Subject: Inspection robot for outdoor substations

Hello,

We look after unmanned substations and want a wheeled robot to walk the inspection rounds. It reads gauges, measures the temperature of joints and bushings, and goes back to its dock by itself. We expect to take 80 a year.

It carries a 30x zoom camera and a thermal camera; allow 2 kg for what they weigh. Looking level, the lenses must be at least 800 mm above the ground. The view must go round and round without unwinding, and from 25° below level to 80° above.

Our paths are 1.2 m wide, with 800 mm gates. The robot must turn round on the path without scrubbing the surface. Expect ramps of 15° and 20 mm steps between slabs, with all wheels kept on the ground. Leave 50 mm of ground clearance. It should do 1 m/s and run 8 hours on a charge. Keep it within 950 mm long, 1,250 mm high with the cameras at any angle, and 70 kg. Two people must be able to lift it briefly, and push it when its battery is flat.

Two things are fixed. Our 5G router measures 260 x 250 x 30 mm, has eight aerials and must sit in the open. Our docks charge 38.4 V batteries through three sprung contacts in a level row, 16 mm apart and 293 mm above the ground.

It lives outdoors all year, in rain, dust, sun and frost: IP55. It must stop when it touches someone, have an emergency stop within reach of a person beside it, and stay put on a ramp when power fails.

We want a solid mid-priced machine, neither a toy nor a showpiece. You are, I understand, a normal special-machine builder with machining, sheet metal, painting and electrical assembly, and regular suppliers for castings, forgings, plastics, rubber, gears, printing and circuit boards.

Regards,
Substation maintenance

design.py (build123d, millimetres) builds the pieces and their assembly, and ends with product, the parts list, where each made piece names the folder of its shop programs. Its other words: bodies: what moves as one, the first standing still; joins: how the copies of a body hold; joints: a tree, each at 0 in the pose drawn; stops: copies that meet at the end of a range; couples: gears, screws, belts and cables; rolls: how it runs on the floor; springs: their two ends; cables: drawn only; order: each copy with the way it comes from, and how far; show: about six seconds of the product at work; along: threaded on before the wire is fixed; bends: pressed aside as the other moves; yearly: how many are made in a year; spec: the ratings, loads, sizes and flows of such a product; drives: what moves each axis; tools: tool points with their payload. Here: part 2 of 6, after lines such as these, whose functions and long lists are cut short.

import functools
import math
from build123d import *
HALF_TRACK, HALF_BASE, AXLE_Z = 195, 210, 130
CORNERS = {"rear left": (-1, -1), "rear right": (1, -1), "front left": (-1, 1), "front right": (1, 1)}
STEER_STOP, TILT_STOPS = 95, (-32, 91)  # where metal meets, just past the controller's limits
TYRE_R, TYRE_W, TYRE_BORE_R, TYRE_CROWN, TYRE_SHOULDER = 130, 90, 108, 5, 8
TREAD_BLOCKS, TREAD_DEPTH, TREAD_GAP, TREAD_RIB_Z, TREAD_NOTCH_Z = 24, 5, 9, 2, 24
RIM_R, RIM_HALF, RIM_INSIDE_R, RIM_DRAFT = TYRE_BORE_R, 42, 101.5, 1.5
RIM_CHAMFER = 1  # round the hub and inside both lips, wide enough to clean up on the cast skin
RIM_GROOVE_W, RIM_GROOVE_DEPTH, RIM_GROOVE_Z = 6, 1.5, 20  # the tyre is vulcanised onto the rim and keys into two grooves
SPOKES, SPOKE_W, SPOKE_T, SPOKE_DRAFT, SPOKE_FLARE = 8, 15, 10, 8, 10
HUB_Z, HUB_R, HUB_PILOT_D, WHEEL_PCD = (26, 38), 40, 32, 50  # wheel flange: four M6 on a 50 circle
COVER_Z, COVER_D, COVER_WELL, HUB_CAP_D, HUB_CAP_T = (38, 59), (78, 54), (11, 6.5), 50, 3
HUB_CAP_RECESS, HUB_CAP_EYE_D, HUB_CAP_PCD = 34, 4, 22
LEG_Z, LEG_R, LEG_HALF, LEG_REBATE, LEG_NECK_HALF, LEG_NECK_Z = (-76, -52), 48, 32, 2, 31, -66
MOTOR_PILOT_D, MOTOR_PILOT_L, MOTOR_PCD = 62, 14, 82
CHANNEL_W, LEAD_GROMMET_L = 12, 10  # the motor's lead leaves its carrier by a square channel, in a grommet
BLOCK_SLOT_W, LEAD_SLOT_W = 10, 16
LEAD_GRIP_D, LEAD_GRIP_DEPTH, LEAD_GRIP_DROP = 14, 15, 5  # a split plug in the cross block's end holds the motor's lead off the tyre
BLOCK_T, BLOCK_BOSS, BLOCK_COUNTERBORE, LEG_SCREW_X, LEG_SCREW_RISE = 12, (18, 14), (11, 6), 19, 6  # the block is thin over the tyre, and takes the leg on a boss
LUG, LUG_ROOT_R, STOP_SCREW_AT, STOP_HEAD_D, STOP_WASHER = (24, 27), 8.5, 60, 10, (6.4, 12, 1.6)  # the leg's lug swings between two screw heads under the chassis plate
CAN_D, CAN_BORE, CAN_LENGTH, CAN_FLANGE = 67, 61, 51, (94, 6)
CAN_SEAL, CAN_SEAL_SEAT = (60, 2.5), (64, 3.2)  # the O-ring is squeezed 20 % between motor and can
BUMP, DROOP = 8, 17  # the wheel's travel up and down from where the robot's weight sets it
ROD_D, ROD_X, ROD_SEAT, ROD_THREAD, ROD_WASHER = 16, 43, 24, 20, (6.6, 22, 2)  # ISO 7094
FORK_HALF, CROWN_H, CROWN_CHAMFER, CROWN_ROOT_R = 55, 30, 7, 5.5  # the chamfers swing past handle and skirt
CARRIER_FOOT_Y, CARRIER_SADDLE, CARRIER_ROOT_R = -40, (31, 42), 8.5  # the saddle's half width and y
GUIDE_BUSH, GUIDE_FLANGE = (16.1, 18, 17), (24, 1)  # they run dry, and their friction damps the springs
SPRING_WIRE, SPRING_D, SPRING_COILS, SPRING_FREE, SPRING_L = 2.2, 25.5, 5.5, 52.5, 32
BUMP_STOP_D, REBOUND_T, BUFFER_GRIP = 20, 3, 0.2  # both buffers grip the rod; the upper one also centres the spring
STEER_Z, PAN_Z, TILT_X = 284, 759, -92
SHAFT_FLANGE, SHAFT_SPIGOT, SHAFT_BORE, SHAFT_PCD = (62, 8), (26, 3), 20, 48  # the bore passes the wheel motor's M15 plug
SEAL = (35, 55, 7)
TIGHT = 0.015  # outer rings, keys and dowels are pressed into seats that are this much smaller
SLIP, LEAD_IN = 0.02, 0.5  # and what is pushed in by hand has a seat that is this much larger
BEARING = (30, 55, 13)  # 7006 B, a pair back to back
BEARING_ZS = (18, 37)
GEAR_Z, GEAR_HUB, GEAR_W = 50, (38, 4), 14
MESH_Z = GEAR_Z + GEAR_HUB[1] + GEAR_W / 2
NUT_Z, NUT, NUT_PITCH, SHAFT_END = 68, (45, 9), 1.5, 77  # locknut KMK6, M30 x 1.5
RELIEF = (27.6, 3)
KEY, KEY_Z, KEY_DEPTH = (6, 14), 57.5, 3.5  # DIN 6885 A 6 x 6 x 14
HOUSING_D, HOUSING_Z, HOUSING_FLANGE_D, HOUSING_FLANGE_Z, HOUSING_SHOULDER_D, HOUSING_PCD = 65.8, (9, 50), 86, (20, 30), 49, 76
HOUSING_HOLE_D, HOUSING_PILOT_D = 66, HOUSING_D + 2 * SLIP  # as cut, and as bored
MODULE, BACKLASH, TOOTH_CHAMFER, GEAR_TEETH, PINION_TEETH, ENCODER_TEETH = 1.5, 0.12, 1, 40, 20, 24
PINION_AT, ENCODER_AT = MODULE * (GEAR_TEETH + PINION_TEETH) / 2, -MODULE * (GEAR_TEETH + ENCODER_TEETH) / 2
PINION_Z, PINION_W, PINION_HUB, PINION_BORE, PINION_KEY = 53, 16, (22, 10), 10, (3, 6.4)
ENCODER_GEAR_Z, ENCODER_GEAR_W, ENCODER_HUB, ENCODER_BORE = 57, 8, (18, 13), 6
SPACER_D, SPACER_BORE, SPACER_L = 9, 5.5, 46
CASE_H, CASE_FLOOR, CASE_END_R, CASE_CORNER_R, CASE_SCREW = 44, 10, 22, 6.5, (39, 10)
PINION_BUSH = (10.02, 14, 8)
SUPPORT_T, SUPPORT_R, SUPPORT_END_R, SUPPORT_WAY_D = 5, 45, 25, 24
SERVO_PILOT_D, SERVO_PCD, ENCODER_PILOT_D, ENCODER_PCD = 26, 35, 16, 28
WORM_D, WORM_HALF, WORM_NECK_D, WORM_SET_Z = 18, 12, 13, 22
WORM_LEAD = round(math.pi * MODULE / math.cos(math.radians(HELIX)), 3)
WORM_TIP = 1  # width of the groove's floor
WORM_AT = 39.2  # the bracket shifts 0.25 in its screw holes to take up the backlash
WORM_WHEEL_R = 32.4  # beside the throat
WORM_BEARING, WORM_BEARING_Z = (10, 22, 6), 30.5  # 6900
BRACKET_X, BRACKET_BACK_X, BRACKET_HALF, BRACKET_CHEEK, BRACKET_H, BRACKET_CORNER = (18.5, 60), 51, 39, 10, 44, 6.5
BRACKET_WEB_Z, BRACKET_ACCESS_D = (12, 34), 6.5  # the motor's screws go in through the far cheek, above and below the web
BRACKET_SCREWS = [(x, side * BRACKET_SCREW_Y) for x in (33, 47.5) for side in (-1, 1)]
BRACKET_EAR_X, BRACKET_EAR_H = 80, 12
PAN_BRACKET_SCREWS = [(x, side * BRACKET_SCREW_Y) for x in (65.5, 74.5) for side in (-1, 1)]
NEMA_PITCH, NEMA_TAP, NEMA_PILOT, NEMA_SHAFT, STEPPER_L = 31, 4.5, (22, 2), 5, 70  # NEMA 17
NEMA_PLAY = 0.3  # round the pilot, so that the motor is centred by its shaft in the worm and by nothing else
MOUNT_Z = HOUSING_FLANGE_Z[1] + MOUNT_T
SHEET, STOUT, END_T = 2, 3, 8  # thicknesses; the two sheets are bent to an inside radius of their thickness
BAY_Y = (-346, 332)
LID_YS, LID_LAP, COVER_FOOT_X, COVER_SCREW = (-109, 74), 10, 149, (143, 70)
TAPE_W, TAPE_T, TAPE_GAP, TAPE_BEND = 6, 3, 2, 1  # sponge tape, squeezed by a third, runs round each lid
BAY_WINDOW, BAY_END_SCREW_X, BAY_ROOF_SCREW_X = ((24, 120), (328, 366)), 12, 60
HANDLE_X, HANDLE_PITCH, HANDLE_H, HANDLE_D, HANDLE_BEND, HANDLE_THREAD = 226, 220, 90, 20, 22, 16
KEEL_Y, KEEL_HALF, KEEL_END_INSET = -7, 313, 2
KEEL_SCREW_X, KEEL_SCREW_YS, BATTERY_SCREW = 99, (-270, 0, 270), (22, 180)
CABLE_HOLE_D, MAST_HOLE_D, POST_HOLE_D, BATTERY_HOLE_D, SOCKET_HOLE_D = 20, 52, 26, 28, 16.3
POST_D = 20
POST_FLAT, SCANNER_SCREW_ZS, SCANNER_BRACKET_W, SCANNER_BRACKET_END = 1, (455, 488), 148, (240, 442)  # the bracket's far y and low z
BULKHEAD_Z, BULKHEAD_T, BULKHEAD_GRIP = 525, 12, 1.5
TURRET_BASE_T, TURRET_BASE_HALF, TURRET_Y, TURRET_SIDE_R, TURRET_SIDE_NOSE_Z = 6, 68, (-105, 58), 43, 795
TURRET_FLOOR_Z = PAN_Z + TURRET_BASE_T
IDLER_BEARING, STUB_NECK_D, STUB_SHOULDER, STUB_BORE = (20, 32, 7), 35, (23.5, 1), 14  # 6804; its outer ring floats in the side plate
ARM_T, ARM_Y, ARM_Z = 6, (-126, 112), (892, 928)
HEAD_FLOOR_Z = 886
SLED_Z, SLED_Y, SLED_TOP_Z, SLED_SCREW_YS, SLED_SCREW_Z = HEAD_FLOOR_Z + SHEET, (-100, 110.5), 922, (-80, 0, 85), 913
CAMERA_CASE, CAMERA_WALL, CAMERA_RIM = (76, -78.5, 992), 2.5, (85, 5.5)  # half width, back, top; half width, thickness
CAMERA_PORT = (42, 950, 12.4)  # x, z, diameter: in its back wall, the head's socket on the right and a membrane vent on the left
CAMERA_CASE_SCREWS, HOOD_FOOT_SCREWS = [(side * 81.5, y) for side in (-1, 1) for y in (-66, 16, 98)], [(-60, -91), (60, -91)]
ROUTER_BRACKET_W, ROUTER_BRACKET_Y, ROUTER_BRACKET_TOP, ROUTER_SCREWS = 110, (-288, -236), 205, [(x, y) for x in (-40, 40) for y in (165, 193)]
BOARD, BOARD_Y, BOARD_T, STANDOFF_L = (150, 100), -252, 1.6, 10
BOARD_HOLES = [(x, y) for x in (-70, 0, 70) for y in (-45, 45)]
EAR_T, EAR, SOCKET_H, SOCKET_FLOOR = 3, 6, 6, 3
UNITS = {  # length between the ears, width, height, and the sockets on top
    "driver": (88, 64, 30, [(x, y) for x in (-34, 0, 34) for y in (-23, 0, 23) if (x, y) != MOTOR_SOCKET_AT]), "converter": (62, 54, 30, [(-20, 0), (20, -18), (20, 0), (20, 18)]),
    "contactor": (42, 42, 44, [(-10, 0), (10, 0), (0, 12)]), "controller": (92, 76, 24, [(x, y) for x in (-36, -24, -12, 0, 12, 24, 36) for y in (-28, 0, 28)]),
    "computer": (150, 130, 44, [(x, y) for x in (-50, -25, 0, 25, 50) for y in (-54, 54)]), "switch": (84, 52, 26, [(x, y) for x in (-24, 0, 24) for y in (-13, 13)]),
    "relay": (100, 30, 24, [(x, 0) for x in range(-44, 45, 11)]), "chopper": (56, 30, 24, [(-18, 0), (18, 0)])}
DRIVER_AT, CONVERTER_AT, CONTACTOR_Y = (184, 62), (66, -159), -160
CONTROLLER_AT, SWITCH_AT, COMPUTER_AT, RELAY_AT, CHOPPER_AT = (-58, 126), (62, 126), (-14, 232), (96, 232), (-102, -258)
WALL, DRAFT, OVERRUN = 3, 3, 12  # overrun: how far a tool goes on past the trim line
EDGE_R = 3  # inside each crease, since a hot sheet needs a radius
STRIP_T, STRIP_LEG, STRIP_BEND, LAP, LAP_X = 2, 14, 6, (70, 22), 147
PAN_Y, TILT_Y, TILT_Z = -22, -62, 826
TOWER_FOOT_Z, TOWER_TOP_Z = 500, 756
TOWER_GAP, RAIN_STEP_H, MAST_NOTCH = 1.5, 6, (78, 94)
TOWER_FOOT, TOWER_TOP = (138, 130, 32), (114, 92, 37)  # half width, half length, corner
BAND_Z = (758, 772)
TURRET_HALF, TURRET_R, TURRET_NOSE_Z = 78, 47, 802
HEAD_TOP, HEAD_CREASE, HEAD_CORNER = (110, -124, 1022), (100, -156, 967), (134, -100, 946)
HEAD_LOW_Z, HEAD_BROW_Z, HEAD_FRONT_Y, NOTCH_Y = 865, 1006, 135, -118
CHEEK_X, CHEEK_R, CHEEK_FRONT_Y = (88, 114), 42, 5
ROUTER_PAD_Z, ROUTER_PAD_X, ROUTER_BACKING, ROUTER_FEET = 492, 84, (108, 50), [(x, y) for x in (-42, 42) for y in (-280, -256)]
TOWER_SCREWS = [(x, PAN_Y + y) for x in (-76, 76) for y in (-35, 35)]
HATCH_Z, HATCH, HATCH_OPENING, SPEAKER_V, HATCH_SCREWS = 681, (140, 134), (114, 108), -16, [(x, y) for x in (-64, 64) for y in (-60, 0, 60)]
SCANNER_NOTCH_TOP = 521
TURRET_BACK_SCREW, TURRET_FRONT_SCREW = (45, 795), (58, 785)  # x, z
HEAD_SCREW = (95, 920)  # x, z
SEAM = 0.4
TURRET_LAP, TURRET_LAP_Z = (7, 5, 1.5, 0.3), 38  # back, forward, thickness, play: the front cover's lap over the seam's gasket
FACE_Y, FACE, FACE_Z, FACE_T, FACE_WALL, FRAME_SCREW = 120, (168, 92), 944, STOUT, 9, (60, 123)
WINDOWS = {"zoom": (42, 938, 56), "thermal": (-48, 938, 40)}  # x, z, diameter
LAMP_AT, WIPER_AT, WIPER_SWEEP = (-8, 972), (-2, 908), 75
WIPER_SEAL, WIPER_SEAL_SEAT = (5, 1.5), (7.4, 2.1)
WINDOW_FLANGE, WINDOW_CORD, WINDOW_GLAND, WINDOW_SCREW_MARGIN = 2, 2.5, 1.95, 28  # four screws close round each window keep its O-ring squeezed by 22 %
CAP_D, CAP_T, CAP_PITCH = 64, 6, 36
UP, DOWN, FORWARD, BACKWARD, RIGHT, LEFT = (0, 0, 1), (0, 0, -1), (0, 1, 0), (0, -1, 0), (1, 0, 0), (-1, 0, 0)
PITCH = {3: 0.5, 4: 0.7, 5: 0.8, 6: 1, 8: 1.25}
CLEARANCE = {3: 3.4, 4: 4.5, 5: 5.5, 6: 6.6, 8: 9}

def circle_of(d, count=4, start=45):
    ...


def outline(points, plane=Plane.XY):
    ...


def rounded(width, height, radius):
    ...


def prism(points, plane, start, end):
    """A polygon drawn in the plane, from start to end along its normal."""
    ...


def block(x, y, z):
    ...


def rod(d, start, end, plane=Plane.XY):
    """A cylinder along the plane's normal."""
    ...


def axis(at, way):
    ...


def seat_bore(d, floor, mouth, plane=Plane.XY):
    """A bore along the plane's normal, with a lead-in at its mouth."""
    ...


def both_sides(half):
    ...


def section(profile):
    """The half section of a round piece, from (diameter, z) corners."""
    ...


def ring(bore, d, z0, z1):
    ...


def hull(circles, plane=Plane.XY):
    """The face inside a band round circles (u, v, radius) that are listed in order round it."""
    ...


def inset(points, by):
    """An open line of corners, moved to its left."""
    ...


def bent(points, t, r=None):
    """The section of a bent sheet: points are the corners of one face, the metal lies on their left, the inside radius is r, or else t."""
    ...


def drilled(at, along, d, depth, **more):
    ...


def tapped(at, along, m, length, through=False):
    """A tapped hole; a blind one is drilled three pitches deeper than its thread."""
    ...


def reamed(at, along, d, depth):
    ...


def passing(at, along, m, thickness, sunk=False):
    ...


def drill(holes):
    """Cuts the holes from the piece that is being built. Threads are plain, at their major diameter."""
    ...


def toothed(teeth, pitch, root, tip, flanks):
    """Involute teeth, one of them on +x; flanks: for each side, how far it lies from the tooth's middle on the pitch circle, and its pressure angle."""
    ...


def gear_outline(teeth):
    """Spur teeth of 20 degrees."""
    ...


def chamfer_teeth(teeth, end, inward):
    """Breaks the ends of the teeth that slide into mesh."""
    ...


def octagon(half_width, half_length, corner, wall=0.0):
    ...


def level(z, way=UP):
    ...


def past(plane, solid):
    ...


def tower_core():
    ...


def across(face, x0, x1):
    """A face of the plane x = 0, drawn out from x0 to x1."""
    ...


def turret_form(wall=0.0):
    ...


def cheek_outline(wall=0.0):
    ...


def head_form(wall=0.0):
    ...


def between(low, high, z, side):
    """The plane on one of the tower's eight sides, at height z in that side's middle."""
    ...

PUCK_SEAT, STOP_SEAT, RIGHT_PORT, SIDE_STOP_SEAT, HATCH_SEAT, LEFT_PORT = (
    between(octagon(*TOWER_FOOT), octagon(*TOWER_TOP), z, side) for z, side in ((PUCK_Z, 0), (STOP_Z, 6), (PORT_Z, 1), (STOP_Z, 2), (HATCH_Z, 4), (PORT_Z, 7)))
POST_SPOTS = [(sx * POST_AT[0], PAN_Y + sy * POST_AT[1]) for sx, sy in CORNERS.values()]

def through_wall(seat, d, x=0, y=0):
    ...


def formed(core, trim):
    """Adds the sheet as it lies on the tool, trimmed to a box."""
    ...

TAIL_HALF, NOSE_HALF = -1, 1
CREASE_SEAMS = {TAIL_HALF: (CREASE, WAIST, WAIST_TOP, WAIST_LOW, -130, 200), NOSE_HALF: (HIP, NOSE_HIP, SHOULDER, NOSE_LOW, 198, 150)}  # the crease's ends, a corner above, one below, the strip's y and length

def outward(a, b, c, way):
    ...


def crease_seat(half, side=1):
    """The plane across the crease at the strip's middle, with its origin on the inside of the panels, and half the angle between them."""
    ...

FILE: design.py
def strip_corners(half):
    lean = crease_seat(half)[1]
    return [(-STRIP_LEG * math.sin(lean) * abs(way), way * STRIP_LEG * math.cos(lean)) for way in (-1, 0, 1)]


def seam_strip(half):
    with BuildPart() as strip:
        extrude(bent(strip_corners(half), STRIP_T, STRIP_BEND), CREASE_SEAMS[half][-1] / 2, dir=UP, both=True)
    return strip.part


def make_tail_seam_strip():
    return seam_strip(TAIL_HALF)


def make_nose_seam_strip():
    return seam_strip(NOSE_HALF)


def lap_seat(facet, y, side):
    """The inside of the facet that deck and fascia share, at their seam."""
    a, b, c = (Vector(side * corner[0], *corner[1:]) for corner in facet)
    up, x = outward(a, b, c, UP), side * LAP_X
    return Plane((x, y, a.Z - (WALL + up.X * (x - a.X) + up.Y * (y - a.Y)) / up.Z), x_dir=(up.Z, 0, -up.X), z_dir=-up)


def make_seam_lap():
    with BuildPart() as lap:
        with BuildSketch():
            RectangleRounded(*LAP, 3)
        extrude(amount=STRIP_T)
    return lap.part


ROUTER_BACKING_Y = sum(ROUTER_BRACKET_Y) / 2
ROUTER_BACKING_HOLES = [passing((x, y - ROUTER_BACKING_Y, STOUT), DOWN, 4, STOUT) for x, y in ROUTER_FEET]


def make_router_backing():
    with BuildPart() as backing:
        with BuildSketch():
            RectangleRounded(*ROUTER_BACKING, 6)
        extrude(amount=STOUT)
        drill(ROUTER_BACKING_HOLES)
    return backing.part


TOWER_NECK_D = SHAFT_FLANGE[0] + 6
TOWER_HOLES = [*(passing((x, y, TOWER_TOP_Z), DOWN, 3, WALL) for x, y in TOWER_SCREWS),
               *(through_wall(seat, d) for d, seat in ((12.4, PUCK_SEAT), (22.3, STOP_SEAT), (12.4, LEFT_PORT), (12.4, RIGHT_PORT), (22.3, SIDE_STOP_SEAT))),
               *(through_wall(HATCH_SEAT, CLEARANCE[3], x, y) for x, y in HATCH_SCREWS)]


TOWER_LEAN = math.degrees(math.atan2(TOWER_FOOT[1] - TOWER_TOP[1], TOWER_TOP_Z - TOWER_FOOT_Z))


def tower_openings():
    """The hatch, and the notch in the foot that the scanner's bracket passes, on the front wall."""
    notch_h = 32
    notch_seat = between(octagon(*TOWER_FOOT), octagon(*TOWER_TOP), SCANNER_NOTCH_TOP - notch_h / 2, 4)
    return [HATCH_SEAT * rounded(*HATCH_OPENING, 7), notch_seat * rounded(SCANNER_BRACKET_W + 4, notch_h, 7)]


def make_tower():
    with BuildPart() as tower:
        formed(tower_core(), block((-200, 200), (-200, 200), (TOWER_FOOT_Z + TOWER_GAP, 800)))
        add(rod(TOWER_NECK_D, TOWER_TOP_Z - WALL, TOWER_TOP_Z, Plane((0, PAN_Y, 0))), mode=Mode.SUBTRACT)
        extrude(tower_openings(), amount=2 * WALL, both=True, mode=Mode.SUBTRACT)
        drill(TOWER_HOLES)
    return tower.part


def make_tower_bulkhead():
    top = BULKHEAD_Z + BULKHEAD_T
    with BuildPart() as bulkhead:
        with BuildSketch():
            add(Pos(0, 0, -top) * past(level(top), tower_core()).faces().sort_by(Axis.Z)[0])
            offset(amount=EDGE_R + BULKHEAD_GRIP)
            with Locations(*POST_SPOTS):
                Circle((POST_D - BULKHEAD_GRIP) / 2, mode=Mode.SUBTRACT)
            with Locations((0, PAN_Y)):
                Circle(MAST_HOLE_D / 2, mode=Mode.SUBTRACT)
        extrude(amount=BULKHEAD_T, dir=UP)
    return bulkhead.part


HATCH_HOLES = [passing((x, y, SHEET), DOWN, 3, SHEET) for x, y in HATCH_SCREWS]
HATCH_FRAME_HOLES = [tapped((x, y, STOUT), DOWN, 3, STOUT, True) for x, y in HATCH_SCREWS]


def hatch_border(thickness, holes):
    with BuildPart() as border:
        with BuildSketch():
            RectangleRounded(*HATCH, 6)
            RectangleRounded(HATCH_OPENING[0] + 2, HATCH_OPENING[1] + 2, 7, mode=Mode.SUBTRACT)
        extrude(amount=thickness)
        drill(holes)
    return border.part


def make_hatch_frame():
    return hatch_border(STOUT, HATCH_FRAME_HOLES)


def make_hatch_gasket():
    return hatch_border(TAPE_T, [passing((x, y, TAPE_T), DOWN, 3, TAPE_T) for x, y in HATCH_SCREWS])


def make_tower_hatch():
    with BuildPart() as hatch:
        with BuildSketch():
            RectangleRounded(*HATCH, 6)
            with Locations((0, SPEAKER_V)):
                Circle(22.3 / 2, mode=Mode.SUBTRACT)
        extrude(amount=SHEET)
        drill(HATCH_HOLES)
    return hatch.part


# ================================================================ Printed covers
TILT_AXIS = axis((0, TILT_Y, TILT_Z), RIGHT)


def half_of(way):
    """The room in front of (1) or behind (-1) the seam through the tilt axis."""
    return block((-200, 200), sorted((TILT_Y + way * SEAM / 2, way * 300)), (700, 1100))


def screw_wells(form, screw, y, way, m):
    """Two bosses from the frame at y out to the wall, each with a well for its screw's head."""
    seats = [axis((side * screw[0], y, screw[1]), (0, way, 0)) for side in (-1, 1)]
    add([piece for seat in seats for piece in rod(2 * m + 5, 0, 30, seat).intersect(form).solids()])
    add([tool for seat in seats for tool in (rod(CLEARANCE[m], 0, 30, seat), rod(2 * m + 0.5, WALL, 30, seat))], mode=Mode.SUBTRACT)


def turret_hub_holes():
    """The covers close on sponge tape round the bearing housing; a V-ring on the stub runs against their other side."""
    return [rod(HOUSING_D + 2 * TAPE_GAP, -100, 0, TILT_AXIS), rod(STUB_NECK_D + 2, 0, 100, TILT_AXIS)]


def turret_base_outline(more=0.0):
    return Pos(0, sum(TURRET_Y) / 2) * rounded(2 * (TURRET_BASE_HALF + more), TURRET_Y[1] - TURRET_Y[0] + 2 * more, 4 + more)


@functools.cache
def turret_shell():
    """The barrel's walls go on down through the band to a sill, which closes on sponge tape round the turret's base. The band's wings drain outside them."""
    span = (PAN_Y - TOWER_TOP[1] + WALL, PAN_Y + TOWER_TOP[1] - WALL)
    walls = block((-TURRET_HALF, TURRET_HALF), span, (PAN_Z, BAND_Z[1] - WALL))
    room = block((WALL - TURRET_HALF, TURRET_HALF - WALL), span, (TURRET_FLOOR_Z, BAND_Z[1]))
    opening = Solid.extrude(Pos(0, 0, PAN_Z) * turret_base_outline(TAPE_GAP), (0, 0, TURRET_BASE_T))
    return turret_form().cut(turret_form(WALL)).fuse(walls.cut(room, opening)).cut(*turret_hub_holes()).clean()


def seam_room(width):
    return block((-TURRET_HALF, TURRET_HALF), (TILT_Y + SEAM / 2 - TAPE_GAP, TILT_Y + SEAM / 2 - TAPE_GAP + width), (PAN_Z, TILT_Z + TURRET_R + 1))


def turret_cover(way, screw, y):
    back, forward, thickness, play = TURRET_LAP
    lap = lambda more, y0, y1: block((-TURRET_HALF - more, TURRET_HALF + more), (TILT_Y + y0, TILT_Y + y1), (TILT_Z + TURRET_LAP_Z, TILT_Z + TURRET_R + more))
    with BuildPart() as cover:
        add(turret_shell())
        screw_wells(turret_form(1), screw, y, way, 3)
        add(half_of(way), mode=Mode.INTERSECT)
        if way > 0:
            add(lap(play + thickness, -back, forward).cut(lap(play, -back, SEAM / 2), turret_form(1)))
        else:
            add(seam_room(TAPE_GAP), mode=Mode.SUBTRACT)
    return cover.part


def seam_seal(x, z):
    """One of the three lengths of tape in the covers' seam: over the hubs, and under each."""
    with BuildPart() as seal:
        add(turret_shell())
        add(seam_room(TAPE_T), mode=Mode.INTERSECT)
        add(block(x, TURRET_Y, z), mode=Mode.INTERSECT)
    return seal.part


def make_turret_seam_seal():
    return seam_seal((-TURRET_HALF, TURRET_HALF), (TILT_Z, HEAD_FLOOR_Z))


def make_left_seam_seal():
    return seam_seal((-TURRET_HALF, 0), (PAN_Z, TILT_Z))


def make_right_seam_seal():
    return seam_seal((0, TURRET_HALF), (PAN_Z, TILT_Z))


def make_turret_base_seal():
    with BuildPart() as seal:
        with BuildSketch():
            add(turret_base_outline(TAPE_T))
            add(turret_base_outline(), mode=Mode.SUBTRACT)
        extrude(amount=TAPE_W)
    return seal.part


def make_turret_back_cover():
    return turret_cover(-1, TURRET_BACK_SCREW, TURRET_Y[0] - STOUT)


def make_turret_front_cover():
    return turret_cover(1, TURRET_FRONT_SCREW, TURRET_Y[1])


@functools.cache
def make_right_arm_cover():
    """One side of the head. It slides on over the arm, and its lip goes under the hood."""
    side = block((CHEEK_X[0], 200), (-200, 200), (700, 1100))
    seats = [axis((CHEEK_X[1], TILT_Y + way * CAP_PITCH / 2, TILT_Z), RIGHT) for way in (-1, 1)]
    lip = head_form(SHEET + 0.6).intersect(block((CHEEK_X[0] - 6, CHEEK_X[0] + 2), (-200, FACE_Y - FACE_WALL - 2), (ARM_Z[1] + 4, 1100))).solid().cut(head_form(WALL + 2))
    with BuildPart() as cover:
        add(head_form())
        add(head_form(WALL), mode=Mode.SUBTRACT)
        for y, way in zip(ARM_Y, (-1, 1)):
            screw_wells(head_form(1), HEAD_SCREW, y, way, 3)
        add(side, mode=Mode.INTERSECT)
        add([across(cheek_outline(WALL), CHEEK_X[0], CHEEK_X[0] + WALL), block((CHEEK_X[0], CHEEK_X[0] + WALL), (NOTCH_Y + WALL + 1, ARM_Y[1]), (HEAD_FLOOR_Z, ARM_Z[0]))], mode=Mode.SUBTRACT)
        add(lip)
        add([rod(8, -10, -1, seat) for seat in seats])
        add([rod(2.3, -9, 0, seat) for seat in seats], mode=Mode.SUBTRACT)
    return cover.part


def make_left_arm_cover():
    with BuildPart() as cover:
        mirror(make_right_arm_cover(), Plane.YZ)
    return cover.part


HOOD = [(HEAD_FRONT_Y, HEAD_BROW_Z), HEAD_TOP[1:], HEAD_CREASE[1:], (NOTCH_Y, HEAD_FLOOR_Z), (HEAD_FRONT_Y, HEAD_FLOOR_Z)]  # y, z
HOOD_HALF, HOOD_SLOPE = CHEEK_X[0] - SEAM / 2, (HEAD_BROW_Z - HEAD_TOP[2]) / (HEAD_FRONT_Y - HEAD_TOP[1])
FRAME_SEATS = [seat for x in (-FRAME_SCREW[0], FRAME_SCREW[0]) for seat in (
    axis((x, FRAME_SCREW[1], HEAD_FLOOR_Z), DOWN), axis((x, FRAME_SCREW[1], HEAD_BROW_Z + HOOD_SLOPE * (FRAME_SCREW[1] - HEAD_FRONT_Y)), (0, -HOOD_SLOPE, 1)))]


FACE_SCREWS = [(x + u, z + v) for x, z, d in WINDOWS.values() for u, v in circle_of(d + WINDOW_SCREW_MARGIN)]
SLED_TOP = SLED_Z + STOUT
CAMERA_SILL = (CAMERA_CASE[0] + 1.5, (CAMERA_CASE[1] - 1.5, SLED_Y[1] - 0.5))  # the gasket's outside: half width, back and front
CAMERA_PORTS = [axis((side * CAMERA_PORT[0], CAMERA_CASE[1], CAMERA_PORT[1]), BACKWARD) for side in (1, -1)]


def camera_sill(less, z):
    half, (back, front) = CAMERA_SILL
    return block((less - half, half - less), (back + less, front - less), z)


def make_face_frame():
    on = lambda x, z: axis((x, FACE_Y, z), FORWARD)
    (half, back, top), (rim, rim_t), front, sill = CAMERA_CASE, CAMERA_RIM, FACE_Y - FACE_WALL, SLED_TOP + TAPE_GAP
    with BuildPart() as frame:
        add(prism(inset(HOOD, SHEET), Plane.YZ, -HOOD_HALF, HOOD_HALF))
        add(block((-100, 100), (front, HEAD_FRONT_Y - 0.5), (800, 1100)), mode=Mode.INTERSECT)
        add(block((-FACE[0] / 2 - 0.5, FACE[0] / 2 + 0.5), (FACE_Y, HEAD_FRONT_Y), (FACE_Z - FACE[1] / 2 - 0.5, FACE_Z + FACE[1] / 2 + 0.5)), mode=Mode.SUBTRACT)
        add([block((-half, half), (back, front), (sill, top)), block((-rim, rim), (CAMERA_SILL[1][0], front), (SLED_TOP, sill + rim_t))])
        add([block((CAMERA_WALL - half, half - CAMERA_WALL), (back + CAMERA_WALL, front), (sill + rim_t, top - CAMERA_WALL)), camera_sill(TAPE_W, (sill, sill + rim_t)),
             block((-CAMERA_SILL[0] - 0.5, CAMERA_SILL[0] + 0.5), (CAMERA_SILL[1][0], front), (SLED_TOP, sill))], mode=Mode.SUBTRACT)  # the rim's sides stand on the sled, and set the gasket's squeeze
        add([*(rod(CAMERA_PORT[2], -CAMERA_WALL, 0, port) for port in CAMERA_PORTS), *(rod(CLEARANCE[3], SLED_TOP, sill + rim_t, Plane((x, y, 0))) for x, y in CAMERA_CASE_SCREWS)], mode=Mode.SUBTRACT)
        for x, z, d in WINDOWS.values():  # each window lies on an O-ring
            add([rod(d + 8.5, -WINDOW_FLANGE - 0.3, 0, on(x, z)), rod(d + 2 * WINDOW_CORD + 0.6, -WINDOW_FLANGE - WINDOW_GLAND, 0, on(x, z)), rod(d - 2, -FACE_WALL, 0, on(x, z))], mode=Mode.SUBTRACT)
        add([rod(16.4, -FACE_WALL, 0, on(*LAMP_AT)), rod(5.6, -FACE_WALL, 0, on(*WIPER_AT)), rod(WIPER_SEAL_SEAT[0], -WIPER_SEAL_SEAT[1], 0, on(*WIPER_AT))], mode=Mode.SUBTRACT)
        add([*(rod(2.3, -7.5, 0, on(x, z)) for x, z in FACE_SCREWS), *(rod(2.3, -10.2, 0, seat) for seat in FRAME_SEATS)], mode=Mode.SUBTRACT)
    return frame.part


def make_camera_gasket():
    with BuildPart() as gasket:
        add(camera_sill(0, (0, TAPE_T)))
        add(camera_sill(TAPE_W, (0, TAPE_T)), mode=Mode.SUBTRACT)
    return gasket.part


# ================================================================ Wheel and leg
RIM_GROOVES = [(side * RIM_GROOVE_Z - RIM_GROOVE_W / 2, side * RIM_GROOVE_Z + RIM_GROOVE_W / 2) for side in (-1, 1)]


def rim_grooves(mode):
    for ends in RIM_GROOVES:
        revolve(ring(2 * (RIM_R - RIM_GROOVE_DEPTH), 2 * RIM_R, *ends), Axis.Z, mode=mode)


def make_tyre():
    half, floor = TYRE_W / 2, TYRE_R - TREAD_DEPTH - 0.5
    with BuildPart() as tyre:
        with BuildSketch(Plane.XZ) as profile:
            with BuildLine():
                Polyline((TYRE_R - TYRE_CROWN, -half), (TYRE_BORE_R, -half), (TYRE_BORE_R, half), (TYRE_R - TYRE_CROWN, half))
                ThreePointArc((TYRE_R - TYRE_CROWN, half), (TYRE_R, 0), (TYRE_R - TYRE_CROWN, -half))
            make_face()
            fillet(profile.vertices().group_by(Axis.X)[-1], TYRE_SHOULDER)
        revolve(axis=Axis.Z)
        rim_grooves(Mode.ADD)
        for side in (-1, 1):  # staggered cross grooves and shoulder notches, open to the flanks
            for z, bottom, turn in ((TREAD_RIB_Z, floor, 1), (TREAD_NOTCH_Z, floor - 3, -1)):
                with BuildSketch(Plane.XY.offset(side * z)):
                    with PolarLocations(bottom + 6, TREAD_BLOCKS, 90 / TREAD_BLOCKS * side * turn):
                        Rectangle(12, TREAD_GAP)
                extrude(amount=side * half, mode=Mode.SUBTRACT)
    return tyre.part


def rim_inside(z):
    """The cast inside of the barrel, which draws away from the spokes' inner face."""
    return 2 * (RIM_INSIDE_R + abs(z - HUB_Z[0]) * math.tan(math.radians(RIM_DRAFT)))


def rim_lip(side):
    """The chamfer inside one end of the barrel, from its face inward."""
    z = side * (RIM_HALF - RIM_CHAMFER)
    return [(rim_inside(z) + 2 * RIM_CHAMFER, side * RIM_HALF), (rim_inside(z), z)]

def spokes():
    """Drafted spokes that flare into the hub and the barrel."""
    x0, x1 = HUB_R - 3, RIM_INSIDE_R + 2
    with BuildPart() as spoke:
        for z in (0, SPOKE_T):
            half = SPOKE_W / 2 - z * math.tan(math.radians(SPOKE_DRAFT))
            with BuildSketch(Plane.XY.offset(HUB_Z[0] + z)):
                with BuildLine():
                    for s in (-1, 1):
                        Line((x0 + SPOKE_FLARE, s * half), (x1 - SPOKE_FLARE, s * half))
                        for end, way in ((x0, -1), (x1, 1)):
                            TangentArc((end - way * SPOKE_FLARE, s * half), (end, s * (half + SPOKE_FLARE / 2)), tangent=(way, 0))
                    for end in (x0, x1):
                        Line((end, -half - SPOKE_FLARE / 2), (end, half + SPOKE_FLARE / 2))
                make_face()
        loft(ruled=True)
    return [Rot(0, 0, 360 * k / SPOKES) * spoke.part for k in range(SPOKES)]


RIM_HOLES = [passing((x, y, HUB_Z[1]), DOWN, 6, HUB_Z[1] - HUB_Z[0]) for x, y in circle_of(WHEEL_PCD)]


def make_rim():
    d, star = 2 * RIM_R, spokes()
    with BuildPart() as rim:
        revolve(section([*reversed(rim_lip(-1)), (d, -RIM_HALF), (d, RIM_HALF), *rim_lip(1), (rim_inside(HUB_Z[0]), HUB_Z[0])]), Axis.Z)
        rim_grooves(Mode.SUBTRACT)
        revolve(section([(HUB_PILOT_D + 1, HUB_Z[0]), (2 * HUB_R + 2, HUB_Z[0]), (2 * HUB_R, HUB_Z[1] - RIM_CHAMFER), (2 * (HUB_R - RIM_CHAMFER), HUB_Z[1]),
                         (HUB_PILOT_D, HUB_Z[1]), (HUB_PILOT_D, HUB_Z[0] + 0.5)]), Axis.Z)
        add(star)
        drill(RIM_HOLES)
    return rim.part


# A turned piece is given by its outside and its inside, each from low z to high z, as (diameter, z).
def turned(outside, inside):
    return section([*outside, *reversed(inside)])


def plain_bore(d, z0, z1, lead=0.0):
    return [(d + 2 * lead, z0), (d, z0 + lead), (d, z1 - lead), (d + 2 * lead, z1)] if lead else [(d, z0), (d, z1)]


def plain_round(d, z0, z1, edge=0.5):
    return [(d - 2 * edge, z0), (d, z0 + edge), (d, z1 - edge), (d - 2 * edge, z1)]


HUB_COVER = ([(COVER_D[0], COVER_Z[0]), (COVER_D[0], COVER_Z[0] + 2), (COVER_D[1], COVER_Z[1])], plain_bore(CLEARANCE[6], *COVER_Z))
HUB_COVER_HOLES = [drilled((x, y, COVER_Z[0]), UP, *COVER_WELL) for x, y in circle_of(WHEEL_PCD)]  # room for the wheel bolts' heads


def make_hub_cover():
    with BuildPart() as cover:
        revolve(turned(*HUB_COVER), Axis.Z)
        drill(HUB_COVER_HOLES)
    return cover.part


HUB_CAP = ([(HUB_CAP_D, 0), (HUB_CAP_D, HUB_CAP_T - 1), (HUB_CAP_D - 2, HUB_CAP_T)], [(CLEARANCE[6], 0), (CLEARANCE[6], HUB_CAP_T - 1), (HUB_CAP_RECESS, HUB_CAP_T - 1), (HUB_CAP_RECESS + 2, HUB_CAP_T)])
HUB_CAP_HOLES = [drilled((x, y, 0), UP, HUB_CAP_EYE_D, HUB_CAP_T) for x, y in circle_of(HUB_CAP_PCD, start=0)]


def make_hub_cap():
    with BuildPart() as cap:
        revolve(turned(*HUB_CAP), Axis.Z)
        drill(HUB_CAP_HOLES)
    return cap.part


BLOCK_Y, BLOCK_END = STEER_Z - AXLE_Z, LEG_Z[1] - LEG_REBATE
CROWN_Y = (BLOCK_Y - BLOCK_T - CROWN_H, BLOCK_Y - BLOCK_T)
LEG_TOP, LUG_TOP = BLOCK_Y + BLOCK_BOSS[1], BLOCK_Y + LUG[1]
SPRING_Y = CROWN_Y[0] - SPRING_L
CARRIER_Y = (CARRIER_FOOT_Y, SPRING_Y - GUIDE_FLANGE[1])
ROD_Y, ROD_Z = (CARRIER_FOOT_Y - GUIDE_FLANGE[1] - DROOP - REBOUND_T, CROWN_Y[0] + ROD_SEAT), sum(LEG_Z) / 2
ROD_L = ROD_Y[1] - ROD_Y[0]
ROD_AXES = [axis((side * ROD_X, 0, ROD_Z), FORWARD) for side in (-1, 1)]
LEG_SCREWS = [(side * LEG_SCREW_X, BLOCK_Y + LEG_SCREW_RISE) for side in (-1, 1)]
LEG_HOLES = [passing((x, y, BLOCK_END), DOWN, 8, BLOCK_END - LEG_NECK_Z) for x, y in LEG_SCREWS] + [passing((side * ROD_X, CROWN_Y[0], ROD_Z), FORWARD, 6, CROWN_H) for side in (-1, 1)]


def leg_outline():
    """Crown, neck and lug, with a slot from below for the motor's lead."""
    with BuildSketch() as plan:
        add(outline(both_sides([*((FORK_HALF, y) for y in CROWN_Y), (LEG_NECK_HALF, CROWN_Y[1]), (LEG_NECK_HALF, LEG_TOP), (LUG[0] / 2, LEG_TOP), (LUG[0] / 2, LUG_TOP)])))
        for corner, radius in (((LEG_NECK_HALF, CROWN_Y[1]), CROWN_ROOT_R), ((LEG_NECK_HALF, LEG_TOP), 3), ((LUG[0] / 2, LEG_TOP), LUG_ROOT_R)):
            fillet([v for v in plan.vertices() if math.dist((abs(v.X), v.Y), corner) < 0.01], radius)
        SlotCenterPoint((0, CROWN_Y[0]), (0, BLOCK_Y - LEAD_GRIP_DROP), LEAD_SLOT_W, mode=Mode.SUBTRACT)
    return plan.sketch.face()


def make_leg():
    plan = leg_outline()
    with BuildPart() as leg:
        extrude(Pos(0, 0, LEG_Z[0]) * plan, LEG_Z[1] - LEG_Z[0], dir=UP)
        chamfer([edge for edge in leg.edges().group_by(Axis.Z)[0] if math.isclose(abs(edge.center().X), FORK_HALF)], CROWN_CHAMFER)
        for zs in ((BLOCK_END, LEG_Z[1]), (LEG_Z[0], LEG_NECK_Z)):  # the cross block sits on the first shoulder, and its screws' heads stand over the second
            add(block((-FORK_HALF, FORK_HALF), (CROWN_Y[1], LUG_TOP), zs), mode=Mode.SUBTRACT)
        add([seat_bore(ROD_D + SLIP, ROD_Y[1], CROWN_Y[0], rod_axis) for rod_axis in ROD_AXES], mode=Mode.SUBTRACT)
        drill(LEG_HOLES)
    return leg.part


CARRIER_HOLES = [passing((x, y, LEG_Z[1]), DOWN, 5, LEG_Z[1] - LEG_Z[0]) for x, y in circle_of(MOTOR_PCD)]
GUIDE_SEAT_D = GUIDE_BUSH[1] - TIGHT


def carrier_outline():
    """A ring for the motor between two guides; the lead leaves over the saddle between them."""
    half, saddle_y = CARRIER_SADDLE
    with BuildSketch() as plan:
        Circle(LEG_R)
        add(outline(both_sides([(FORK_HALF, y) for y in CARRIER_Y])))
        add(outline(both_sides([(half, saddle_y), (half, CARRIER_Y[1])])), mode=Mode.SUBTRACT)
        fillet([v for v in plan.vertices() if abs(v.X) < ROD_X and v.Y < LEG_R], CARRIER_ROOT_R)
    return plan.sketch.face()


def make_motor_carrier():
    plan = carrier_outline()
    with BuildPart() as carrier:
        extrude(Pos(0, 0, LEG_Z[0]) * plan, LEG_Z[1] - LEG_Z[0], dir=UP)
        add(seat_bore(MOTOR_PILOT_D, *LEG_Z), mode=Mode.SUBTRACT)
        add([seat_bore(GUIDE_SEAT_D, 0, y, rod_axis) for rod_axis in ROD_AXES for y in CARRIER_Y], mode=Mode.SUBTRACT)
        add(block((-CHANNEL_W / 2, CHANNEL_W / 2), (0, LEG_R), (LEG_Z[1] - CHANNEL_W, LEG_Z[1])), mode=Mode.SUBTRACT)  # cable channel
        drill(CARRIER_HOLES)
    return carrier.part


def make_wheel_spring():
    return make_ring(SPRING_D - 2 * SPRING_WIRE, SPRING_D, SPRING_L)


DOWEL_AT = (SHAFT_PCD / 2, 0)
BLOCK_HOLES = [passing((x, y, 0), DOWN, 6, BLOCK_T) for x, y in circle_of(SHAFT_PCD)] + [drilled((*DOWEL_AT, 0), DOWN, 5.1, 7)]
BLOCK_END_HOLES = [tapped((BLOCK_END, side * LEG_SCREW_X, LEG_SCREW_RISE), RIGHT, 8, BLOCK_BOSS[0], True) for side in (-1, 1)]
LEAD_GRIP_SEAT = axis((BLOCK_END, 0, -LEAD_GRIP_DROP), LEFT)


def block_outline():
    return hull([(0, 0, LEG_HALF), (BLOCK_END, LEG_HALF, 0), (BLOCK_END, -LEG_HALF, 0)])


def make_cross_block():
    with BuildPart() as cross:
        extrude(block_outline(), BLOCK_T, dir=DOWN)
        add(block((BLOCK_END, BLOCK_END + BLOCK_BOSS[0]), (-LEG_HALF, LEG_HALF), (0, BLOCK_BOSS[1])))
        with BuildSketch(Plane.XY.offset(-BLOCK_T)):
            SlotCenterPoint((BLOCK_END, 0), (0, 0), BLOCK_SLOT_W)  # cable slot
            Circle(SHAFT_BORE / 2)  # passes the lead's plug
        extrude(amount=BLOCK_T + BLOCK_BOSS[1], mode=Mode.SUBTRACT)
        add([rod(SHAFT_SPIGOT[0] + 0.05, -SHAFT_SPIGOT[1] - 0.5, 0), seat_bore(LEAD_GRIP_D, -LEAD_GRIP_DEPTH, 0, LEAD_GRIP_SEAT)], mode=Mode.SUBTRACT)
        add([rod(BLOCK_COUNTERBORE[0], 0, BLOCK_COUNTERBORE[1], Plane((x, y, -BLOCK_T))) for x, y in circle_of(SHAFT_PCD)], mode=Mode.SUBTRACT)
        drill(BLOCK_HOLES + BLOCK_END_HOLES)
    return cross.part


CAN = ([*plain_round(CAN_FLANGE[0], 0, CAN_FLANGE[1]), (CAN_D, CAN_FLANGE[1]), (CAN_D, CAN_LENGTH - 2), (CAN_D - 4, CAN_LENGTH)],
       [(CAN_SEAL_SEAT[0] + 1.2, 0), (CAN_SEAL_SEAT[0], 0.8), CAN_SEAL_SEAT, (CAN_BORE, CAN_SEAL_SEAT[1]), (CAN_BORE, CAN_LENGTH - 4), (0, CAN_LENGTH - 4), (0, CAN_LENGTH)])
CAN_HOLES = [passing((x, y, 0), UP, 5, CAN_FLANGE[1]) for x, y in circle_of(MOTOR_PCD)]


def make_motor_can():
    with BuildPart() as can:
        revolve(turned(*CAN), Axis.Z)
        drill(CAN_HOLES)
    return can.part


# ================================================================ The shared joint
SEAT_D = BEARING[0] + 0.01  # k5
SHAFT = ([(SHAFT_SPIGOT[0] - 1, -SHAFT_SPIGOT[1]), (SHAFT_SPIGOT[0], 0.5 - SHAFT_SPIGOT[1]), (SHAFT_SPIGOT[0], 0), *plain_round(SHAFT_FLANGE[0], 0, SHAFT_FLANGE[1]),
          (SEAL[0], SHAFT_FLANGE[1]), (SEAL[0], BEARING_ZS[0] - 1), (SEAL[0] - 1, BEARING_ZS[0]), (SEAT_D, BEARING_ZS[0]), (SEAT_D, GEAR_Z - 1), (BEARING[0] - 0.02, GEAR_Z),
          (BEARING[0] - 0.02, NUT_Z - RELIEF[1]), (RELIEF[0], NUT_Z - RELIEF[1]), (RELIEF[0], NUT_Z), (BEARING[0], NUT_Z), (BEARING[0], SHAFT_END - 1), (BEARING[0] - 2, SHAFT_END)],
         plain_bore(SHAFT_BORE, -SHAFT_SPIGOT[1], SHAFT_END, 1))
FLANGE_HOLES = [tapped((x, y, 0), UP, 6, SHAFT_FLANGE[1], True) for x, y in circle_of(SHAFT_PCD)] + [drilled((*DOWEL_AT, 0), UP, 4.8, SHAFT_FLANGE[1] + 1, ream=5 - TIGHT)]
KEY_SEAT = Plane((BEARING[0] / 2 - KEY_DEPTH, 0, KEY_Z), x_dir=UP, z_dir=RIGHT)


def make_joint_shaft():
    with BuildPart() as shaft:
        revolve(turned(*SHAFT), Axis.Z)
        with BuildSketch(KEY_SEAT):
            SlotOverall(KEY[1], KEY[0] - TIGHT)
        extrude(amount=KEY[0], mode=Mode.SUBTRACT)
        drill(FLANGE_HOLES)
    return shaft.part


HOUSING_BORE = BEARING[1] - TIGHT
HOUSING = ([(HOUSING_D - 2, HOUSING_Z[0]), (HOUSING_D, HOUSING_Z[0] + 1), (HOUSING_D, HOUSING_FLANGE_Z[0]), *plain_round(HOUSING_FLANGE_D, *HOUSING_FLANGE_Z),
            (HOUSING_D, HOUSING_FLANGE_Z[1]), (HOUSING_D, HOUSING_Z[1] - 1), (HOUSING_D - 2, HOUSING_Z[1])],
           [(BEARING[1] + 1, HOUSING_Z[0]), (HOUSING_BORE, HOUSING_Z[0] + 1), (HOUSING_BORE, BEARING_ZS[0] + BEARING[2]), (HOUSING_SHOULDER_D, BEARING_ZS[0] + BEARING[2]),
            (HOUSING_SHOULDER_D, BEARING_ZS[1]), (HOUSING_BORE, BEARING_ZS[1]), (HOUSING_BORE, HOUSING_Z[1] - 0.5), (BEARING[1] + 1, HOUSING_Z[1])])
HOUSING_HOLES = [tapped((x, y, HOUSING_FLANGE_Z[1]), DOWN, 5, HOUSING_FLANGE_Z[1] - HOUSING_FLANGE_Z[0], True) for x, y in circle_of(HOUSING_PCD, start=0)]


def make_bearing_housing():
    with BuildPart() as housing:
        revolve(turned(*HOUSING), Axis.Z)
        drill(HOUSING_HOLES)
    return housing.part


GEAR_KEYWAY = (KEY[0], BEARING[0] / 2 - KEY_DEPTH + KEY[0] + 0.3)


def keyway(size, z0, z1):
    return block((0, size[1]), (-size[0] / 2, size[0] / 2), (z0, z1))


def keyed_hub():
    height = GEAR_HUB[1] + GEAR_W
    add(rod(GEAR_HUB[0], 0, GEAR_HUB[1]))
    revolve(turned(plain_bore(BEARING[0], 0, height, LEAD_IN), plain_bore(0, 0, height)), Axis.Z, mode=Mode.SUBTRACT)
    add(keyway(GEAR_KEYWAY, 0, height), mode=Mode.SUBTRACT)


def make_steering_gear():
    with BuildPart() as gear:
        extrude(Pos(0, 0, GEAR_HUB[1]) * gear_outline(GEAR_TEETH), GEAR_W, dir=UP)
        chamfer_teeth(GEAR_TEETH, GEAR_HUB[1] + GEAR_W, -1)
        keyed_hub()
    return gear.part


def set_screw_hole(hub_d, bore, z, m):
    wall = (hub_d - bore) / 2
    return [drilled((-hub_d / 2, 0, z), RIGHT, round(m - PITCH[m], 1), round(wall + 4 * PITCH[m], 1), tap=m, tap_depth=round(wall + 2.5 * PITCH[m], 1))]


PINION_SET_Z, ENCODER_SET_Z = PINION_W + PINION_HUB[1] / 2, ENCODER_GEAR_W + 8
PINION_HOLES, ENCODER_GEAR_HOLES = set_screw_hole(PINION_HUB[0], PINION_BORE, PINION_SET_Z, 4), set_screw_hole(ENCODER_HUB[0], ENCODER_BORE, ENCODER_SET_Z, 3)


def make_pinion():
    with BuildPart() as pinion:
        extrude(gear_outline(PINION_TEETH), PINION_W, dir=UP)
        chamfer_teeth(PINION_TEETH, 0, 1)
        add(rod(PINION_HUB[0], PINION_W, PINION_W + PINION_HUB[1]))
        add([rod(PINION_BORE, 0, PINION_W + PINION_HUB[1]), keyway(PINION_KEY, 0, PINION_W + PINION_HUB[1])], mode=Mode.SUBTRACT)
        drill(PINION_HOLES)
    return pinion.part


def make_encoder_gear():
    with BuildPart() as gear:
        extrude(gear_outline(ENCODER_TEETH), ENCODER_GEAR_W, dir=UP)
        chamfer_teeth(ENCODER_TEETH, 0, 1)
        add(rod(ENCODER_HUB[0], ENCODER_GEAR_W, ENCODER_GEAR_W + ENCODER_HUB[1]))
        add(rod(ENCODER_BORE, 0, ENCODER_GEAR_W + ENCODER_HUB[1]), mode=Mode.SUBTRACT)
        drill(ENCODER_GEAR_HOLES)
    return gear.part


SPACER = (plain_round(SPACER_D, 0, SPACER_L, 0.3), plain_bore(SPACER_BORE, 0, SPACER_L))


def make_spacer():
    with BuildPart() as spacer:
        revolve(turned(*SPACER), Axis.Z)
    return spacer.part


SERVO_SCREWS = [(x, PINION_AT + y) for x, y in circle_of(SERVO_PCD)]
ENCODER_SCREWS = [(x, ENCODER_AT + y) for x, y in circle_of(ENCODER_PCD, 3, -90)]
CASE_SCREWS, CASE_DOWELS = [(sx * CASE_SCREW[0], sy * CASE_SCREW[1]) for sx, sy in CORNERS.values()], [(side * CASE_SCREW[0], 0) for side in (-1, 1)]
CASE_DOWEL_DEPTH = 7.5
CASE_HOLES = [*(tapped((x, y, CASE_H), DOWN, 4, 9) for x, y in CASE_SCREWS), *(reamed((x, y, CASE_H), DOWN, 5 - TIGHT, CASE_DOWEL_DEPTH + 1) for x, y in CASE_DOWELS),
              *(passing((x, y, 0), UP, 5, CASE_FLOOR) for x, y in circle_of(HOUSING_PCD))]
SUPPORT_BORES = {"cable way": (0, SUPPORT_WAY_D), "servo pilot": (PINION_AT, SERVO_PILOT_D + SLIP), "encoder pilot": (ENCODER_AT, ENCODER_PILOT_D + SLIP)}  # y, diameter
SUPPORT_HOLES = [*(passing((x, y, SUPPORT_T), DOWN, m, SUPPORT_T) for m, spots in ((4, CASE_SCREWS + SERVO_SCREWS), (3, ENCODER_SCREWS)) for x, y in spots),
                 *(reamed((x, y, SUPPORT_T), DOWN, 5 + SLIP, SUPPORT_T + 1.5) for x, y in CASE_DOWELS)]


def support_outline():
    return hull([(0, PINION_AT, SUPPORT_END_R), (0, 0, SUPPORT_R), (0, ENCODER_AT, SUPPORT_END_R), (0, 0, SUPPORT_R)])


def gear_room():
    """Round both small gears and the heads of the housing's four screws."""
    a, b, c, d = ((x, y, CASE_CORNER_R) for x, y in circle_of(HOUSING_PCD))
    return hull([a, (0, PINION_AT, CASE_END_R), b, c, (0, ENCODER_AT, CASE_END_R), d])


def make_gear_case():
    with BuildPart() as case:
        extrude(support_outline(), CASE_H, dir=UP)
        extrude(Pos(0, 0, CASE_FLOOR) * gear_room(), CASE_H, dir=UP, mode=Mode.SUBTRACT)
        add([seat_bore(HOUSING_PILOT_D, CASE_FLOOR, 0), rod(PINION_BUSH[1] - TIGHT, CASE_FLOOR - PINION_BUSH[2], CASE_FLOOR, Plane((0, PINION_AT, 0)))], mode=Mode.SUBTRACT)
        drill(CASE_HOLES)
    return case.part


def make_support_plate():
    with BuildPart() as plate:
        extrude(support_outline(), SUPPORT_T, dir=UP)
        add([seat_bore(d, 0, SUPPORT_T, Plane((0, y, 0))) for y, d in SUPPORT_BORES.values()], mode=Mode.SUBTRACT)
        drill(SUPPORT_HOLES)
    return plate.part


# ================================================================ Worm drive: worm and wheel are bought as a lapped pair
WORM_END, WORM_TIP_D, WORM_ROOT_D = WORM_BEARING_Z + WORM_BEARING[2], WORM_D + 2 * MODULE, WORM_D - 2.5 * MODULE
WORM_HALF_OUTSIDE = [(WORM_TIP_D, WORM_HALF), (WORM_NECK_D, WORM_HALF), (WORM_NECK_D, WORM_BEARING_Z), (WORM_BEARING[0] + 0.005, WORM_BEARING_Z), (WORM_BEARING[0] + 0.005, WORM_END - 0.5), (WORM_BEARING[0] - 1, WORM_END)]
WORM_OUTSIDE = [*((d, -z) for d, z in reversed(WORM_HALF_OUTSIDE)), *WORM_HALF_OUTSIDE]
WORM_SOCKET = drilled((0, 0, WORM_END), DOWN, NEMA_SHAFT - 0.2, 24, ream=NEMA_SHAFT)
WORM_HOLES = set_screw_hole(WORM_NECK_D, NEMA_SHAFT, WORM_SET_Z, 3)


def make_worm():
    rise, turns = (WORM_TIP_D - WORM_ROOT_D) / 2 + 0.3, math.ceil(WORM_HALF / WORM_LEAD) + 1
    flank = rise * math.tan(math.radians(20))
    groove = outline([(WORM_ROOT_D / 2, -WORM_TIP / 2), (WORM_ROOT_D / 2 + rise, -WORM_TIP / 2 - flank), (WORM_ROOT_D / 2 + rise, WORM_TIP / 2 + flank), (WORM_ROOT_D / 2, WORM_TIP / 2)], Plane.XZ)
    one_turn = Solid.sweep(groove, Edge.make_helix(WORM_LEAD, WORM_LEAD, WORM_ROOT_D / 2), is_frenet=True)
    with BuildPart() as worm:
        revolve(turned(WORM_OUTSIDE, plain_bore(0, -WORM_END, WORM_END)), Axis.Z)
        for k in range(-turns, turns - 1):
            add(Pos(0, 0, (k + 0.5) * WORM_LEAD) * one_turn, mode=Mode.SUBTRACT)
        revolve(section([(0, -WORM_END), (2.9, -WORM_END), (0, 2.5 - WORM_END)]), Axis.Z, mode=Mode.SUBTRACT)  # centre hole
        drill([WORM_SOCKET, *WORM_HOLES])
    return worm.part


def throat_section(s):
    """The wheel's teeth at s beside the worm's axis, where the thread stands further back and leans."""
    pitch, slope = WORM_LEAD * GEAR_TEETH / math.tau, math.tan(math.radians(20))
    root, tip = (WORM_AT - math.sqrt((d / 2 + 0.3) ** 2 - s ** 2) for d in (WORM_TIP_D, WORM_ROOT_D))
    tip = min(tip, WORM_WHEEL_R)
    u = WORM_AT - (root + tip) / 2
    r, flanks = math.hypot(u, s), {}
    for side in (-1, 1):
        width = WORM_TIP / 2 + (r - WORM_ROOT_D / 2) * slope + side * WORM_LEAD * math.atan2(s, u) / math.tau - BACKLASH / 4
        lean = slope * u / r - side * WORM_LEAD * s / r ** 2 / math.tau
        flanks[side] = (width + lean * (WORM_AT - pitch - u), math.atan(lean))
    return Pos(0, 0, GEAR_HUB[1] + GEAR_W / 2 + s) * toothed(GEAR_TEETH, pitch, root, tip, flanks)


def make_worm_wheel():
    with BuildPart() as wheel:
        add(Solid.make_loft([throat_section(k * GEAR_W / 4).outer_wire() for k in range(-2, 3)]))
        keyed_hub()
    return wheel.part


WORM_HEIGHT = MESH_Z - MOUNT_Z
STEPPER_SCREWS = [(x, z) for x in (-NEMA_PITCH / 2, NEMA_PITCH / 2) for z in (-NEMA_PITCH / 2, NEMA_PITCH / 2)]
BRACKET_FOOT_HOLES = [tapped((x, y, 0), UP, 4, 8) for x, y in BRACKET_SCREWS]
BRACKET_EAR_HOLES = [passing((x, y, 0), UP, 4, BRACKET_EAR_H) for x, y in PAN_BRACKET_SCREWS]
BRACKET_END_HOLES = [passing((WORM_AT + x, BRACKET_HALF, WORM_HEIGHT + z), BACKWARD, 3, BRACKET_CHEEK) for x, z in STEPPER_SCREWS]
BRACKET_ACCESS_HOLES = [drilled((WORM_AT + x, -BRACKET_HALF, WORM_HEIGHT + z), FORWARD, BRACKET_ACCESS_D, BRACKET_CHEEK + 1) for x, z in STEPPER_SCREWS]
BRACKET_SHOULDER_D = 19


def bracket_outline(eared=False):
    inner = BRACKET_HALF - BRACKET_CHEEK
    back = [(BRACKET_EAR_X, BRACKET_HALF), (BRACKET_EAR_X, inner), (BRACKET_X[1], inner)] if eared else [(BRACKET_X[1], BRACKET_HALF)]
    half = [(BRACKET_BACK_X, inner), (BRACKET_X[0], inner), (BRACKET_X[0], BRACKET_HALF), *back]
    face = outline([*half, *((x, -y) for x, y in reversed(half))])
    return face.fillet_2d(BRACKET_CORNER, [v for v in face.vertices() if BRACKET_X[0] + 1 < v.X < BRACKET_EAR_X - 1 and abs(v.Y) < inner + 1])


def worm_bracket(eared, holes):
    """The worm slides in from the motor's side with both bearings on it."""
    along, inner = axis((WORM_AT, 0, WORM_HEIGHT), FORWARD), BRACKET_HALF - BRACKET_CHEEK
    with BuildPart() as bracket:
        extrude(bracket_outline(eared), BRACKET_H, dir=UP)
        add([block(BRACKET_X, (-inner, inner), z) for z in ((0, BRACKET_WEB_Z[0]), (BRACKET_WEB_Z[1], BRACKET_H))], mode=Mode.SUBTRACT)
        if eared:
            ears_x = (BRACKET_X[1], BRACKET_EAR_X)
            add([block(ears_x, (-inner, inner), (0, BRACKET_EAR_H)), block(ears_x, (-BRACKET_HALF, BRACKET_HALF), (BRACKET_EAR_H, BRACKET_H))], mode=Mode.SUBTRACT)
        add([rod(WORM_BEARING[1] + SLIP, -WORM_END, BRACKET_HALF, along), rod(BRACKET_SHOULDER_D, -BRACKET_HALF, 0, along),
             seat_bore(NEMA_PILOT[0] + NEMA_PLAY, BRACKET_HALF - NEMA_PILOT[1], BRACKET_HALF, along)], mode=Mode.SUBTRACT)
        drill(holes + BRACKET_END_HOLES + BRACKET_ACCESS_HOLES)
    return bracket.part


def make_worm_bracket():
    return worm_bracket(False, BRACKET_FOOT_HOLES)


def make_pan_bracket():
    return worm_bracket(True, BRACKET_EAR_HOLES)


# ================================================================ Chassis, keel and bay
def ears(unit, x, y, along_y=False):
    reach = UNITS[unit][0] / 2 + EAR
    return [(x, y + side * reach) if along_y else (x + side * reach, y) for side in (-1, 1)]


STEER_SPOTS = [(sx * HALF_TRACK, sy * HALF_BASE) for sx, sy in CORNERS.values()]
DRIVER_SPOTS = [(sx * DRIVER_AT[0], sy * DRIVER_AT[1]) for sx, sy in CORNERS.values()]
CONVERTER_SPOTS = [(side * CONVERTER_AT[0], CONVERTER_AT[1]) for side in (-1, 1)]
UNIT_SCREWS = [*(spot for unit, spots in (("driver", DRIVER_SPOTS), ("converter", CONVERTER_SPOTS), ("contactor", [(0, CONTACTOR_Y)]), ("relay", [RELAY_AT]), ("chopper", [CHOPPER_AT])) for x, y in spots for spot in ears(unit, x, y, True)),
               *ears("controller", *CONTROLLER_AT), *ears("switch", *SWITCH_AT), *ears("computer", *COMPUTER_AT)]
STOP_SCREW_ANGLE = math.radians(STEER_STOP) + math.asin((LUG[0] + STOP_HEAD_D) / 2 / STOP_SCREW_AT)  # from where the lug stands when the robot runs straight
STOP_SCREWS = [(x - math.copysign(STOP_SCREW_AT, x) * math.cos(STOP_SCREW_ANGLE), y + way * STOP_SCREW_AT * math.sin(STOP_SCREW_ANGLE)) for x, y in STEER_SPOTS for way in (-1, 1)]
HANDLE_SCREWS = [(sx * HANDLE_X, sy * HANDLE_PITCH / 2) for sx, sy in CORNERS.values()]
KEEL_SCREWS = [(side * KEEL_SCREW_X, KEEL_Y + y) for side in (-1, 1) for y in KEEL_SCREW_YS]
BAY_END_YS = (BAY_Y[0] + END_T / 2, BAY_Y[1] - END_T / 2)
BAY_END_SCREWS = [(side * BAY_END_SCREW_X, y) for y in BAY_END_YS for side in (-1, 1)]
COVER_SCREWS = [(sx * COVER_SCREW[0], PAN_Y + sy * COVER_SCREW[1]) for sx, sy in CORNERS.values()]
BOARD_SPOTS = [(x, BOARD_Y + y) for x, y in BOARD_HOLES]
